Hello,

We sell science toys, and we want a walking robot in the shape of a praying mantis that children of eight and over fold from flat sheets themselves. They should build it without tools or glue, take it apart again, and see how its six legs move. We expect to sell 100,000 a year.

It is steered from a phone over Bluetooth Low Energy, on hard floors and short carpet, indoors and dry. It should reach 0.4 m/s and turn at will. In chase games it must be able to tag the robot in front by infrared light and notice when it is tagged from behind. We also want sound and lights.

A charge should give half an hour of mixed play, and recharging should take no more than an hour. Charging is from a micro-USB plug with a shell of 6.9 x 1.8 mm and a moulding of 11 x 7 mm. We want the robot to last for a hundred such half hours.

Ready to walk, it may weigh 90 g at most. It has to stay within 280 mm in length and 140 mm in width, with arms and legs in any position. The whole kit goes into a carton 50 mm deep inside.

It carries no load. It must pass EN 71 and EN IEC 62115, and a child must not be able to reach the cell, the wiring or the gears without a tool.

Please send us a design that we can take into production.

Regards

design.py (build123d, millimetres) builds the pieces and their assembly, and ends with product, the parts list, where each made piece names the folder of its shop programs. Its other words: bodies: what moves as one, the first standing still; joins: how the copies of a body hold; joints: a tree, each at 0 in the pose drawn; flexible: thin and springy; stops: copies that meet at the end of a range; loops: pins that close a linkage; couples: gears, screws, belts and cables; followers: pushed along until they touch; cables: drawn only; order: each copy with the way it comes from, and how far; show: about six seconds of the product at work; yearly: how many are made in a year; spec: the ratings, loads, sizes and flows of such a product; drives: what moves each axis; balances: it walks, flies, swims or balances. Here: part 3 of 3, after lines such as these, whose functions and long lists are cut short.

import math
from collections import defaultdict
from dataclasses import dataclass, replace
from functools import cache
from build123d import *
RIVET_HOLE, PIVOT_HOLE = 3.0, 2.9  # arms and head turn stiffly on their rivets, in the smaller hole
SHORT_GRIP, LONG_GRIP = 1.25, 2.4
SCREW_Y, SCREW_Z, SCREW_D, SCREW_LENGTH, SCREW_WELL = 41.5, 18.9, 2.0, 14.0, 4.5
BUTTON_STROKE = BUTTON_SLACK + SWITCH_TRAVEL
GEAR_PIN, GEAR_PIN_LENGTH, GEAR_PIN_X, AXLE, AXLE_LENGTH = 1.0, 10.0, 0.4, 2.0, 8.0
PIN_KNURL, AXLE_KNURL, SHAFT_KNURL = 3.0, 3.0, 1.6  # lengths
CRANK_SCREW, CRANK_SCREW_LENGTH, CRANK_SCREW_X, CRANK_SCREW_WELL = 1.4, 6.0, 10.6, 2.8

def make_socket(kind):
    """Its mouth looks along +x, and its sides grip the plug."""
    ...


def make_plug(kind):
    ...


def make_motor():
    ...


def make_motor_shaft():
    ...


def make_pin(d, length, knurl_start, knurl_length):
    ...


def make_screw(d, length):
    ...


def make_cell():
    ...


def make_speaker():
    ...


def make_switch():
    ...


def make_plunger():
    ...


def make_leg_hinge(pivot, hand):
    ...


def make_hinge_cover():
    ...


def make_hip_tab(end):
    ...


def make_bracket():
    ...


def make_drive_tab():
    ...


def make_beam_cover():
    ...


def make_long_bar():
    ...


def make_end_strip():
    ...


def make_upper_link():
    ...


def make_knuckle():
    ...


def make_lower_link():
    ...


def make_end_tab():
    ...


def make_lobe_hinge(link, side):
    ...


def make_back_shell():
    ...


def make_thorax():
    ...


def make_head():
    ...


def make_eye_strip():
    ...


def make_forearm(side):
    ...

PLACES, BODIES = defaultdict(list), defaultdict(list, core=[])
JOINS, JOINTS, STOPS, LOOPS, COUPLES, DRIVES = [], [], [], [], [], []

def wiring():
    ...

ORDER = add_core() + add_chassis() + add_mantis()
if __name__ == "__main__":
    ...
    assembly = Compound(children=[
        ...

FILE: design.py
        *[at * make_hip_tab("front") for at in PLACES["Front hip tab"]],  # Front hip tab
        *[at * make_hip_tab("rear") for at in PLACES["Rear hip tab"]],  # Rear hip tab
        *[at * make_bracket() for at in PLACES["Bracket"]],  # Bracket
        *[at * make_drive_tab() for at in PLACES["Drive tab"]],  # Drive tab
        *[at * make_drive_tab() for at in PLACES["Bracket tab"]],  # Bracket tab
        *[at * make_long_bar() for at in PLACES["Long bar"]],  # Long bar
        *[at * make_end_strip() for at in PLACES["End strip"]],  # End strip
        *[at * make_upper_link() for at in PLACES["Upper link"]],  # Upper link
        *[at * make_knuckle() for at in PLACES["Knuckle"]],  # Knuckle
        *[at * make_lower_link() for at in PLACES["Lower link"]],  # Lower link
        *[at * make_end_tab() for at in PLACES["End tab"]],  # End tab
        *[at * make_beam_cover() for at in PLACES["Beam cover"]],  # Beam cover
        *[at * make_hinge_cover() for at in PLACES["Leg cover"]],  # Leg cover
        *[at * make_hinge_cover() for at in PLACES["Tab cover"]],  # Tab cover
        *[at * make_leg_hinge("hip", 1) for at in PLACES["Left hip hinge"]],  # Left hip hinge
        *[at * make_leg_hinge("drive", 1) for at in PLACES["Left drive hinge"]],  # Left drive hinge
        *[at * make_lobe_hinge("upper", 1) for at in PLACES["Left upper hinge"]],  # Left upper hinge
        *[at * make_lobe_hinge("lower", 1) for at in PLACES["Left lower hinge"]],  # Left lower hinge
        *[at * make_leg_hinge("hip", -1) for at in PLACES["Right hip hinge"]],  # Right hip hinge
        *[at * make_leg_hinge("drive", -1) for at in PLACES["Right drive hinge"]],  # Right drive hinge
        *[at * make_lobe_hinge("upper", -1) for at in PLACES["Right upper hinge"]],  # Right upper hinge
        *[at * make_lobe_hinge("lower", -1) for at in PLACES["Right lower hinge"]],  # Right lower hinge
        *[at * make_back_shell() for at in PLACES["Back shell"]],  # Back shell
        *[at * make_thorax() for at in PLACES["Thorax"]],  # Thorax
        *[at * make_head() for at in PLACES["Head"]],  # Head
        *[at * make_eye_strip() for at in PLACES["Eye strip"]],  # Eye strip
        *[at * make_forearm(1) for at in PLACES["Left forearm"]],  # Left forearm
        *[at * make_forearm(-1) for at in PLACES["Right forearm"]],  # Right forearm
        *[at * make_motor() for at in PLACES["Motor"]],  # Motor
        *[at * make_motor_shaft() for at in PLACES["Motor shaft"]],  # Motor shaft
        *[at * make_pin(GEAR_PIN, GEAR_PIN_LENGTH, 0.2, PIN_KNURL) for at in PLACES["Gear pin"]],  # Gear pin
        *[at * make_pin(AXLE, AXLE_LENGTH, (AXLE_LENGTH - AXLE_KNURL) / 2, AXLE_KNURL) for at in PLACES["Axle"]],  # Axle
        *[at * make_screw(SCREW_D, SCREW_LENGTH) for at in PLACES["Screw"]],  # Screw
        *[at * make_screw(CRANK_SCREW, CRANK_SCREW_LENGTH) for at in PLACES["Crank screw"]],  # Crank screw
        *[at * make_cell() for at in PLACES["Cell"]],  # Cell
        *[at * make_speaker() for at in PLACES["Speaker"]],  # Speaker
        *[at * make_switch() for at in PLACES["Switch"]],  # Switch
        *[at * make_plunger() for at in PLACES["Switch plunger"]],  # Switch plunger
        *[at * make_socket("small") for at in PLACES["Small socket"]],  # Small socket
        *[at * make_plug("small") for at in PLACES["Small plug"]],  # Small plug
        *[at * make_socket("cell") for at in PLACES["Cell socket"]],  # Cell socket
        *[at * make_plug("cell") for at in PLACES["Cell plug"]],  # Cell plug
    ])

BLACK, SLATE, GREY, WHITE, GREEN = "#1c1b20 plastic", "#33343b plastic", "#b4c3cb plastic", "white plastic", "#55ab45 plastic"
MOTOR = "coreless DC motor 7 x 16.6 mm, 3.7 V, 39450 rpm, 0.47 A, stall 1.55 mN m, knurled shaft"
TACT = "tact switch 6 x 6 x 3.1 mm with return spring, 12 V 50 mA"
SHORT_RIVET, LONG_RIVET = (f"two-part removable nylon push rivet, {RIVET_HOLE:g} mm hole, {grip:g} mm grip" for grip in (SHORT_GRIP, LONG_GRIP))
TROT = 180  # sets the cranks half a turn apart

product = {
    "name": "Folding six-legged toy robot",
    "yearly": 100000,
    "pieces": {
        "Core base": {"folder": "core_base", "material": "ABS", "finish": BLACK},
        "Belly panel": {"folder": "belly_panel", "material": "ABS", "finish": "#77726f plastic"},
        "Core cover": {"folder": "core_cover", "material": "PC", "finish": "clear"},
        "Infrared window": {"folder": "infrared_window", "material": "PC", "finish": "clear"},
        "Button": {"folder": "button", "material": "ABS", "finish": "#d8202f plastic"},
        "Board": {"folder": "board", "material": "FR4"},
        "Cell pad": {"folder": "cell_pad", "material": "foam", "finish": "black rubber"},
        "Gear frame": {"folder": "gear_frame", "material": "PA6-GF30", "finish": BLACK},
        "Pinion": {"folder": "pinion", "material": "PA6", "finish": WHITE},
        "First gear": {"folder": "first_gear", "material": "acetal (POM)", "finish": WHITE},
        "Second gear": {"folder": "second_gear", "material": "PA6", "finish": WHITE},
        "Output gear": {"folder": "output_gear", "material": "acetal (POM)", "finish": WHITE},
        "Crank bush": {"folder": "crank_bush", "material": "PA6", "finish": BLACK},
        "Crank": {"folder": "crank", "material": "acetal (POM)", "finish": BLACK},
        "Short rivet": {"bought": SHORT_RIVET, "material": "PA6", "finish": BLACK, "flexible": True, "grams": 0.025},
        "Long rivet": {"bought": LONG_RIVET, "material": "PA6", "finish": BLACK, "flexible": True, "grams": 0.03},
        "Short rivet pin": {"bought": SHORT_RIVET, "material": "PA6", "finish": BLACK, "grams": 0.025},
        "Long rivet pin": {"bought": LONG_RIVET, "material": "PA6", "finish": BLACK, "grams": 0.03},
        "Left corner leg": {"folder": "left_corner_leg", "material": "PET", "finish": BLACK},
        "Left middle leg": {"folder": "left_middle_leg", "material": "PET", "finish": BLACK},
        "Left beam": {"folder": "left_beam", "material": "PET", "finish": SLATE, "flexible": True},
        "Right corner leg": {"folder": "right_corner_leg", "material": "PET", "finish": BLACK},
        "Right middle leg": {"folder": "right_middle_leg", "material": "PET", "finish": BLACK},
        "Right beam": {"folder": "right_beam", "material": "PET", "finish": SLATE, "flexible": True},
        "Outer link": {"folder": "outer_link", "material": "PET", "finish": BLACK},
        "Inner link": {"folder": "inner_link", "material": "PET", "finish": GREY},
        "Bracket link": {"folder": "inner_link", "material": "PET", "finish": BLACK},
        "Front hip tab": {"folder": "front_hip_tab", "material": "PET", "finish": GREY},
        "Rear hip tab": {"folder": "rear_hip_tab", "material": "PET", "finish": GREY},
        "Bracket": {"folder": "bracket", "material": "PET", "finish": GREY},
        "Drive tab": {"folder": "drive_tab", "material": "PET", "finish": GREY},
        "Bracket tab": {"folder": "drive_tab", "material": "PET", "finish": BLACK},
        "Long bar": {"folder": "long_bar", "material": "PET", "finish": BLACK, "flexible": True},
        "End strip": {"folder": "end_strip", "material": "PET", "finish": GREY},
        "Upper link": {"folder": "upper_link", "material": "PET", "finish": GREY},
        "Knuckle": {"folder": "knuckle", "material": "PET", "finish": GREY},
        "Lower link": {"folder": "lower_link", "material": "PET", "finish": GREY},
        "End tab": {"folder": "end_tab", "material": "PET", "finish": GREY},
        "Beam cover": {"folder": "beam_cover", "material": "PET", "finish": SLATE},
        "Leg cover": {"folder": "hinge_cover", "material": "PET", "finish": BLACK},
        "Tab cover": {"folder": "hinge_cover", "material": "PET", "finish": GREY},
        "Left hip hinge": {"folder": "left_hip_hinge", "material": "fabric", "finish": BLACK},
        "Left drive hinge": {"folder": "left_drive_hinge", "material": "fabric", "finish": BLACK},
        "Left upper hinge": {"folder": "left_upper_hinge", "material": "fabric", "finish": BLACK},
        "Left lower hinge": {"folder": "left_lower_hinge", "material": "fabric", "finish": BLACK},
        "Right hip hinge": {"folder": "right_hip_hinge", "material": "fabric", "finish": BLACK},
        "Right drive hinge": {"folder": "right_drive_hinge", "material": "fabric", "finish": BLACK},
        "Right upper hinge": {"folder": "right_upper_hinge", "material": "fabric", "finish": BLACK},
        "Right lower hinge": {"folder": "right_lower_hinge", "material": "fabric", "finish": BLACK},
        "Back shell": {"folder": "back_shell", "material": "PP", "finish": GREEN},
        "Thorax": {"folder": "thorax", "material": "PP", "finish": GREEN},
        "Head": {"folder": "head", "material": "PP", "finish": "#2f6b33 plastic"},
        "Eye strip": {"folder": "eye_strip", "material": "PP", "finish": "#e2a061 plastic"},
        "Left forearm": {"folder": "left_forearm", "material": "PP", "finish": GREEN},
        "Right forearm": {"folder": "right_forearm", "material": "PP", "finish": GREEN},
        "Motor": {"bought": MOTOR, "material": "steel", "finish": "nickel steel", "grams": 2.4},
        "Motor shaft": {"bought": MOTOR, "material": "steel", "finish": "steel", "grams": 0.1},
        "Gear pin": {
            "bought": f"knurled shaft {GEAR_PIN:g} x {GEAR_PIN_LENGTH:g} mm, hardened, knurled at one end",
            "material": "steel",
            "finish": "steel",
            "grams": 0.06,
        },
        "Axle": {
            "bought": f"knurled shaft {AXLE:g} x {AXLE_LENGTH:g} mm, hardened, knurled in the middle",
            "material": "steel",
            "finish": "steel",
            "grams": 0.25,
        },
        "Crank screw": {"bought": f"TAPPING {CRANK_SCREW:g}x{CRANK_SCREW_LENGTH:g}"},
        "Screw": {"bought": f"TAPPING {SCREW_D:g}x{SCREW_LENGTH:g}"},
        "Cell": {
            "bought": "high-rate lithium polymer pouch battery 802025, 3.7 V 0.34 Ah, 15 C discharge and 2 C charge, with protection circuit and thermistor",
            "material": "aluminium",
            "finish": "aluminium",
            "grams": 7.4,
        },
        "Speaker": {"bought": "film speaker 13 mm, 8 ohm 0.5 W", "material": "steel", "finish": "black plastic", "grams": 1.0},
        "Switch": {"bought": TACT, "material": "PA6", "finish": "black plastic", "grams": 0.15},
        "Switch plunger": {"bought": TACT, "material": "PA6", "finish": "black plastic", "grams": 0.02},
        "Small socket": {"bought": "socket JST SM02B-SRSS-TB, 2 pins, 1 A", "material": "PA6", "finish": WHITE, "grams": 0.05},
        "Small plug": {"bought": "keyed plug JST SHR-02V-S-B, 2 pins, 1 A", "material": "PA6", "finish": WHITE, "grams": 0.03},
        "Cell socket": {"bought": "socket JST S3B-PH-K-S, 3 pins, 2 A", "material": "PA6", "finish": WHITE, "grams": 0.2},
        "Cell plug": {"bought": "keyed plug JST PHR-3, 3 pins, 2 A", "material": "PA6", "finish": WHITE, "grams": 0.15},
    },
    "bodies": dict(BODIES),
    "joins": JOINS,
    "joints": JOINTS,
    "loops": LOOPS,
    "couples": COUPLES,
    "drives": DRIVES,
    "followers": [{"joint": "plunger", "between": ["Switch plunger-1", "Button-1"], "toward": -1}],
    "stops": STOPS,
    "balances": True,  # it walks on two tripods in turn, and rocks from one onto the other
    # Supply: the cell gives 3.7 V, 0.34 Ah and up to 5.1 A by its red and black leads; the robot draws 1.9 A at most.
    # The white lead is its thermistor, which the charger reads.
    # Charging: 5 V from the micro-USB socket at the tail, 0.48 A through an MCP73833, for 45 minutes.
    # Motors: each on a bridge of the DRV8833 on the cell's rail, by a red and a blue lead. It runs on 0.47 A; its bridge chops at 0.8 A.
    # The controller reads both shunts, and cuts a motor that stays at the limit for half a second.
    # Speaker: a PAM8302A on the cell's rail, 0.2 A, by a red and a black lead.
    # Logic: 3.3 V, 0.1 A from an AP2112K for the radio controller, gyro and accelerometer,
    # infrared receiver, emitter and coloured lights, all on the board.
    # Each set of leads ends in a keyed plug on top of the board.
    # On and off: the red button enables the regulator, and the controller then holds it on. At the next press it lets go:
    # the logic rail is dead, the bridges and the amplifier sleep, and the cell gives about 10 uA.
    "cables": wiring(),
    "order": ORDER,
    "show": [
        {"move": {"button": BUTTON_STROKE}, "seconds": 0.3},
        {"move": {"button": 0}, "light": True, "seconds": 0.3},
        {"move": {"left crank": TROT}, "seconds": 0.6},
        {"move": {"left crank": TROT + 1080, "right crank": 1080}, "seconds": 3.2, "steady": True},
        {"move": {"left crank": TROT + 1440, "right crank": 720}, "seconds": 1.6, "steady": True},
    ],
    # Mass and size are estimates. The power is the mean of half an hour's play; full speed draws 3.8 W.
    "spec": {"grams": 78, "size": [220, 105, None], "volts": 3.7, "watts": 2.1, "run_hours": 0.5, "use": "toy"},
}
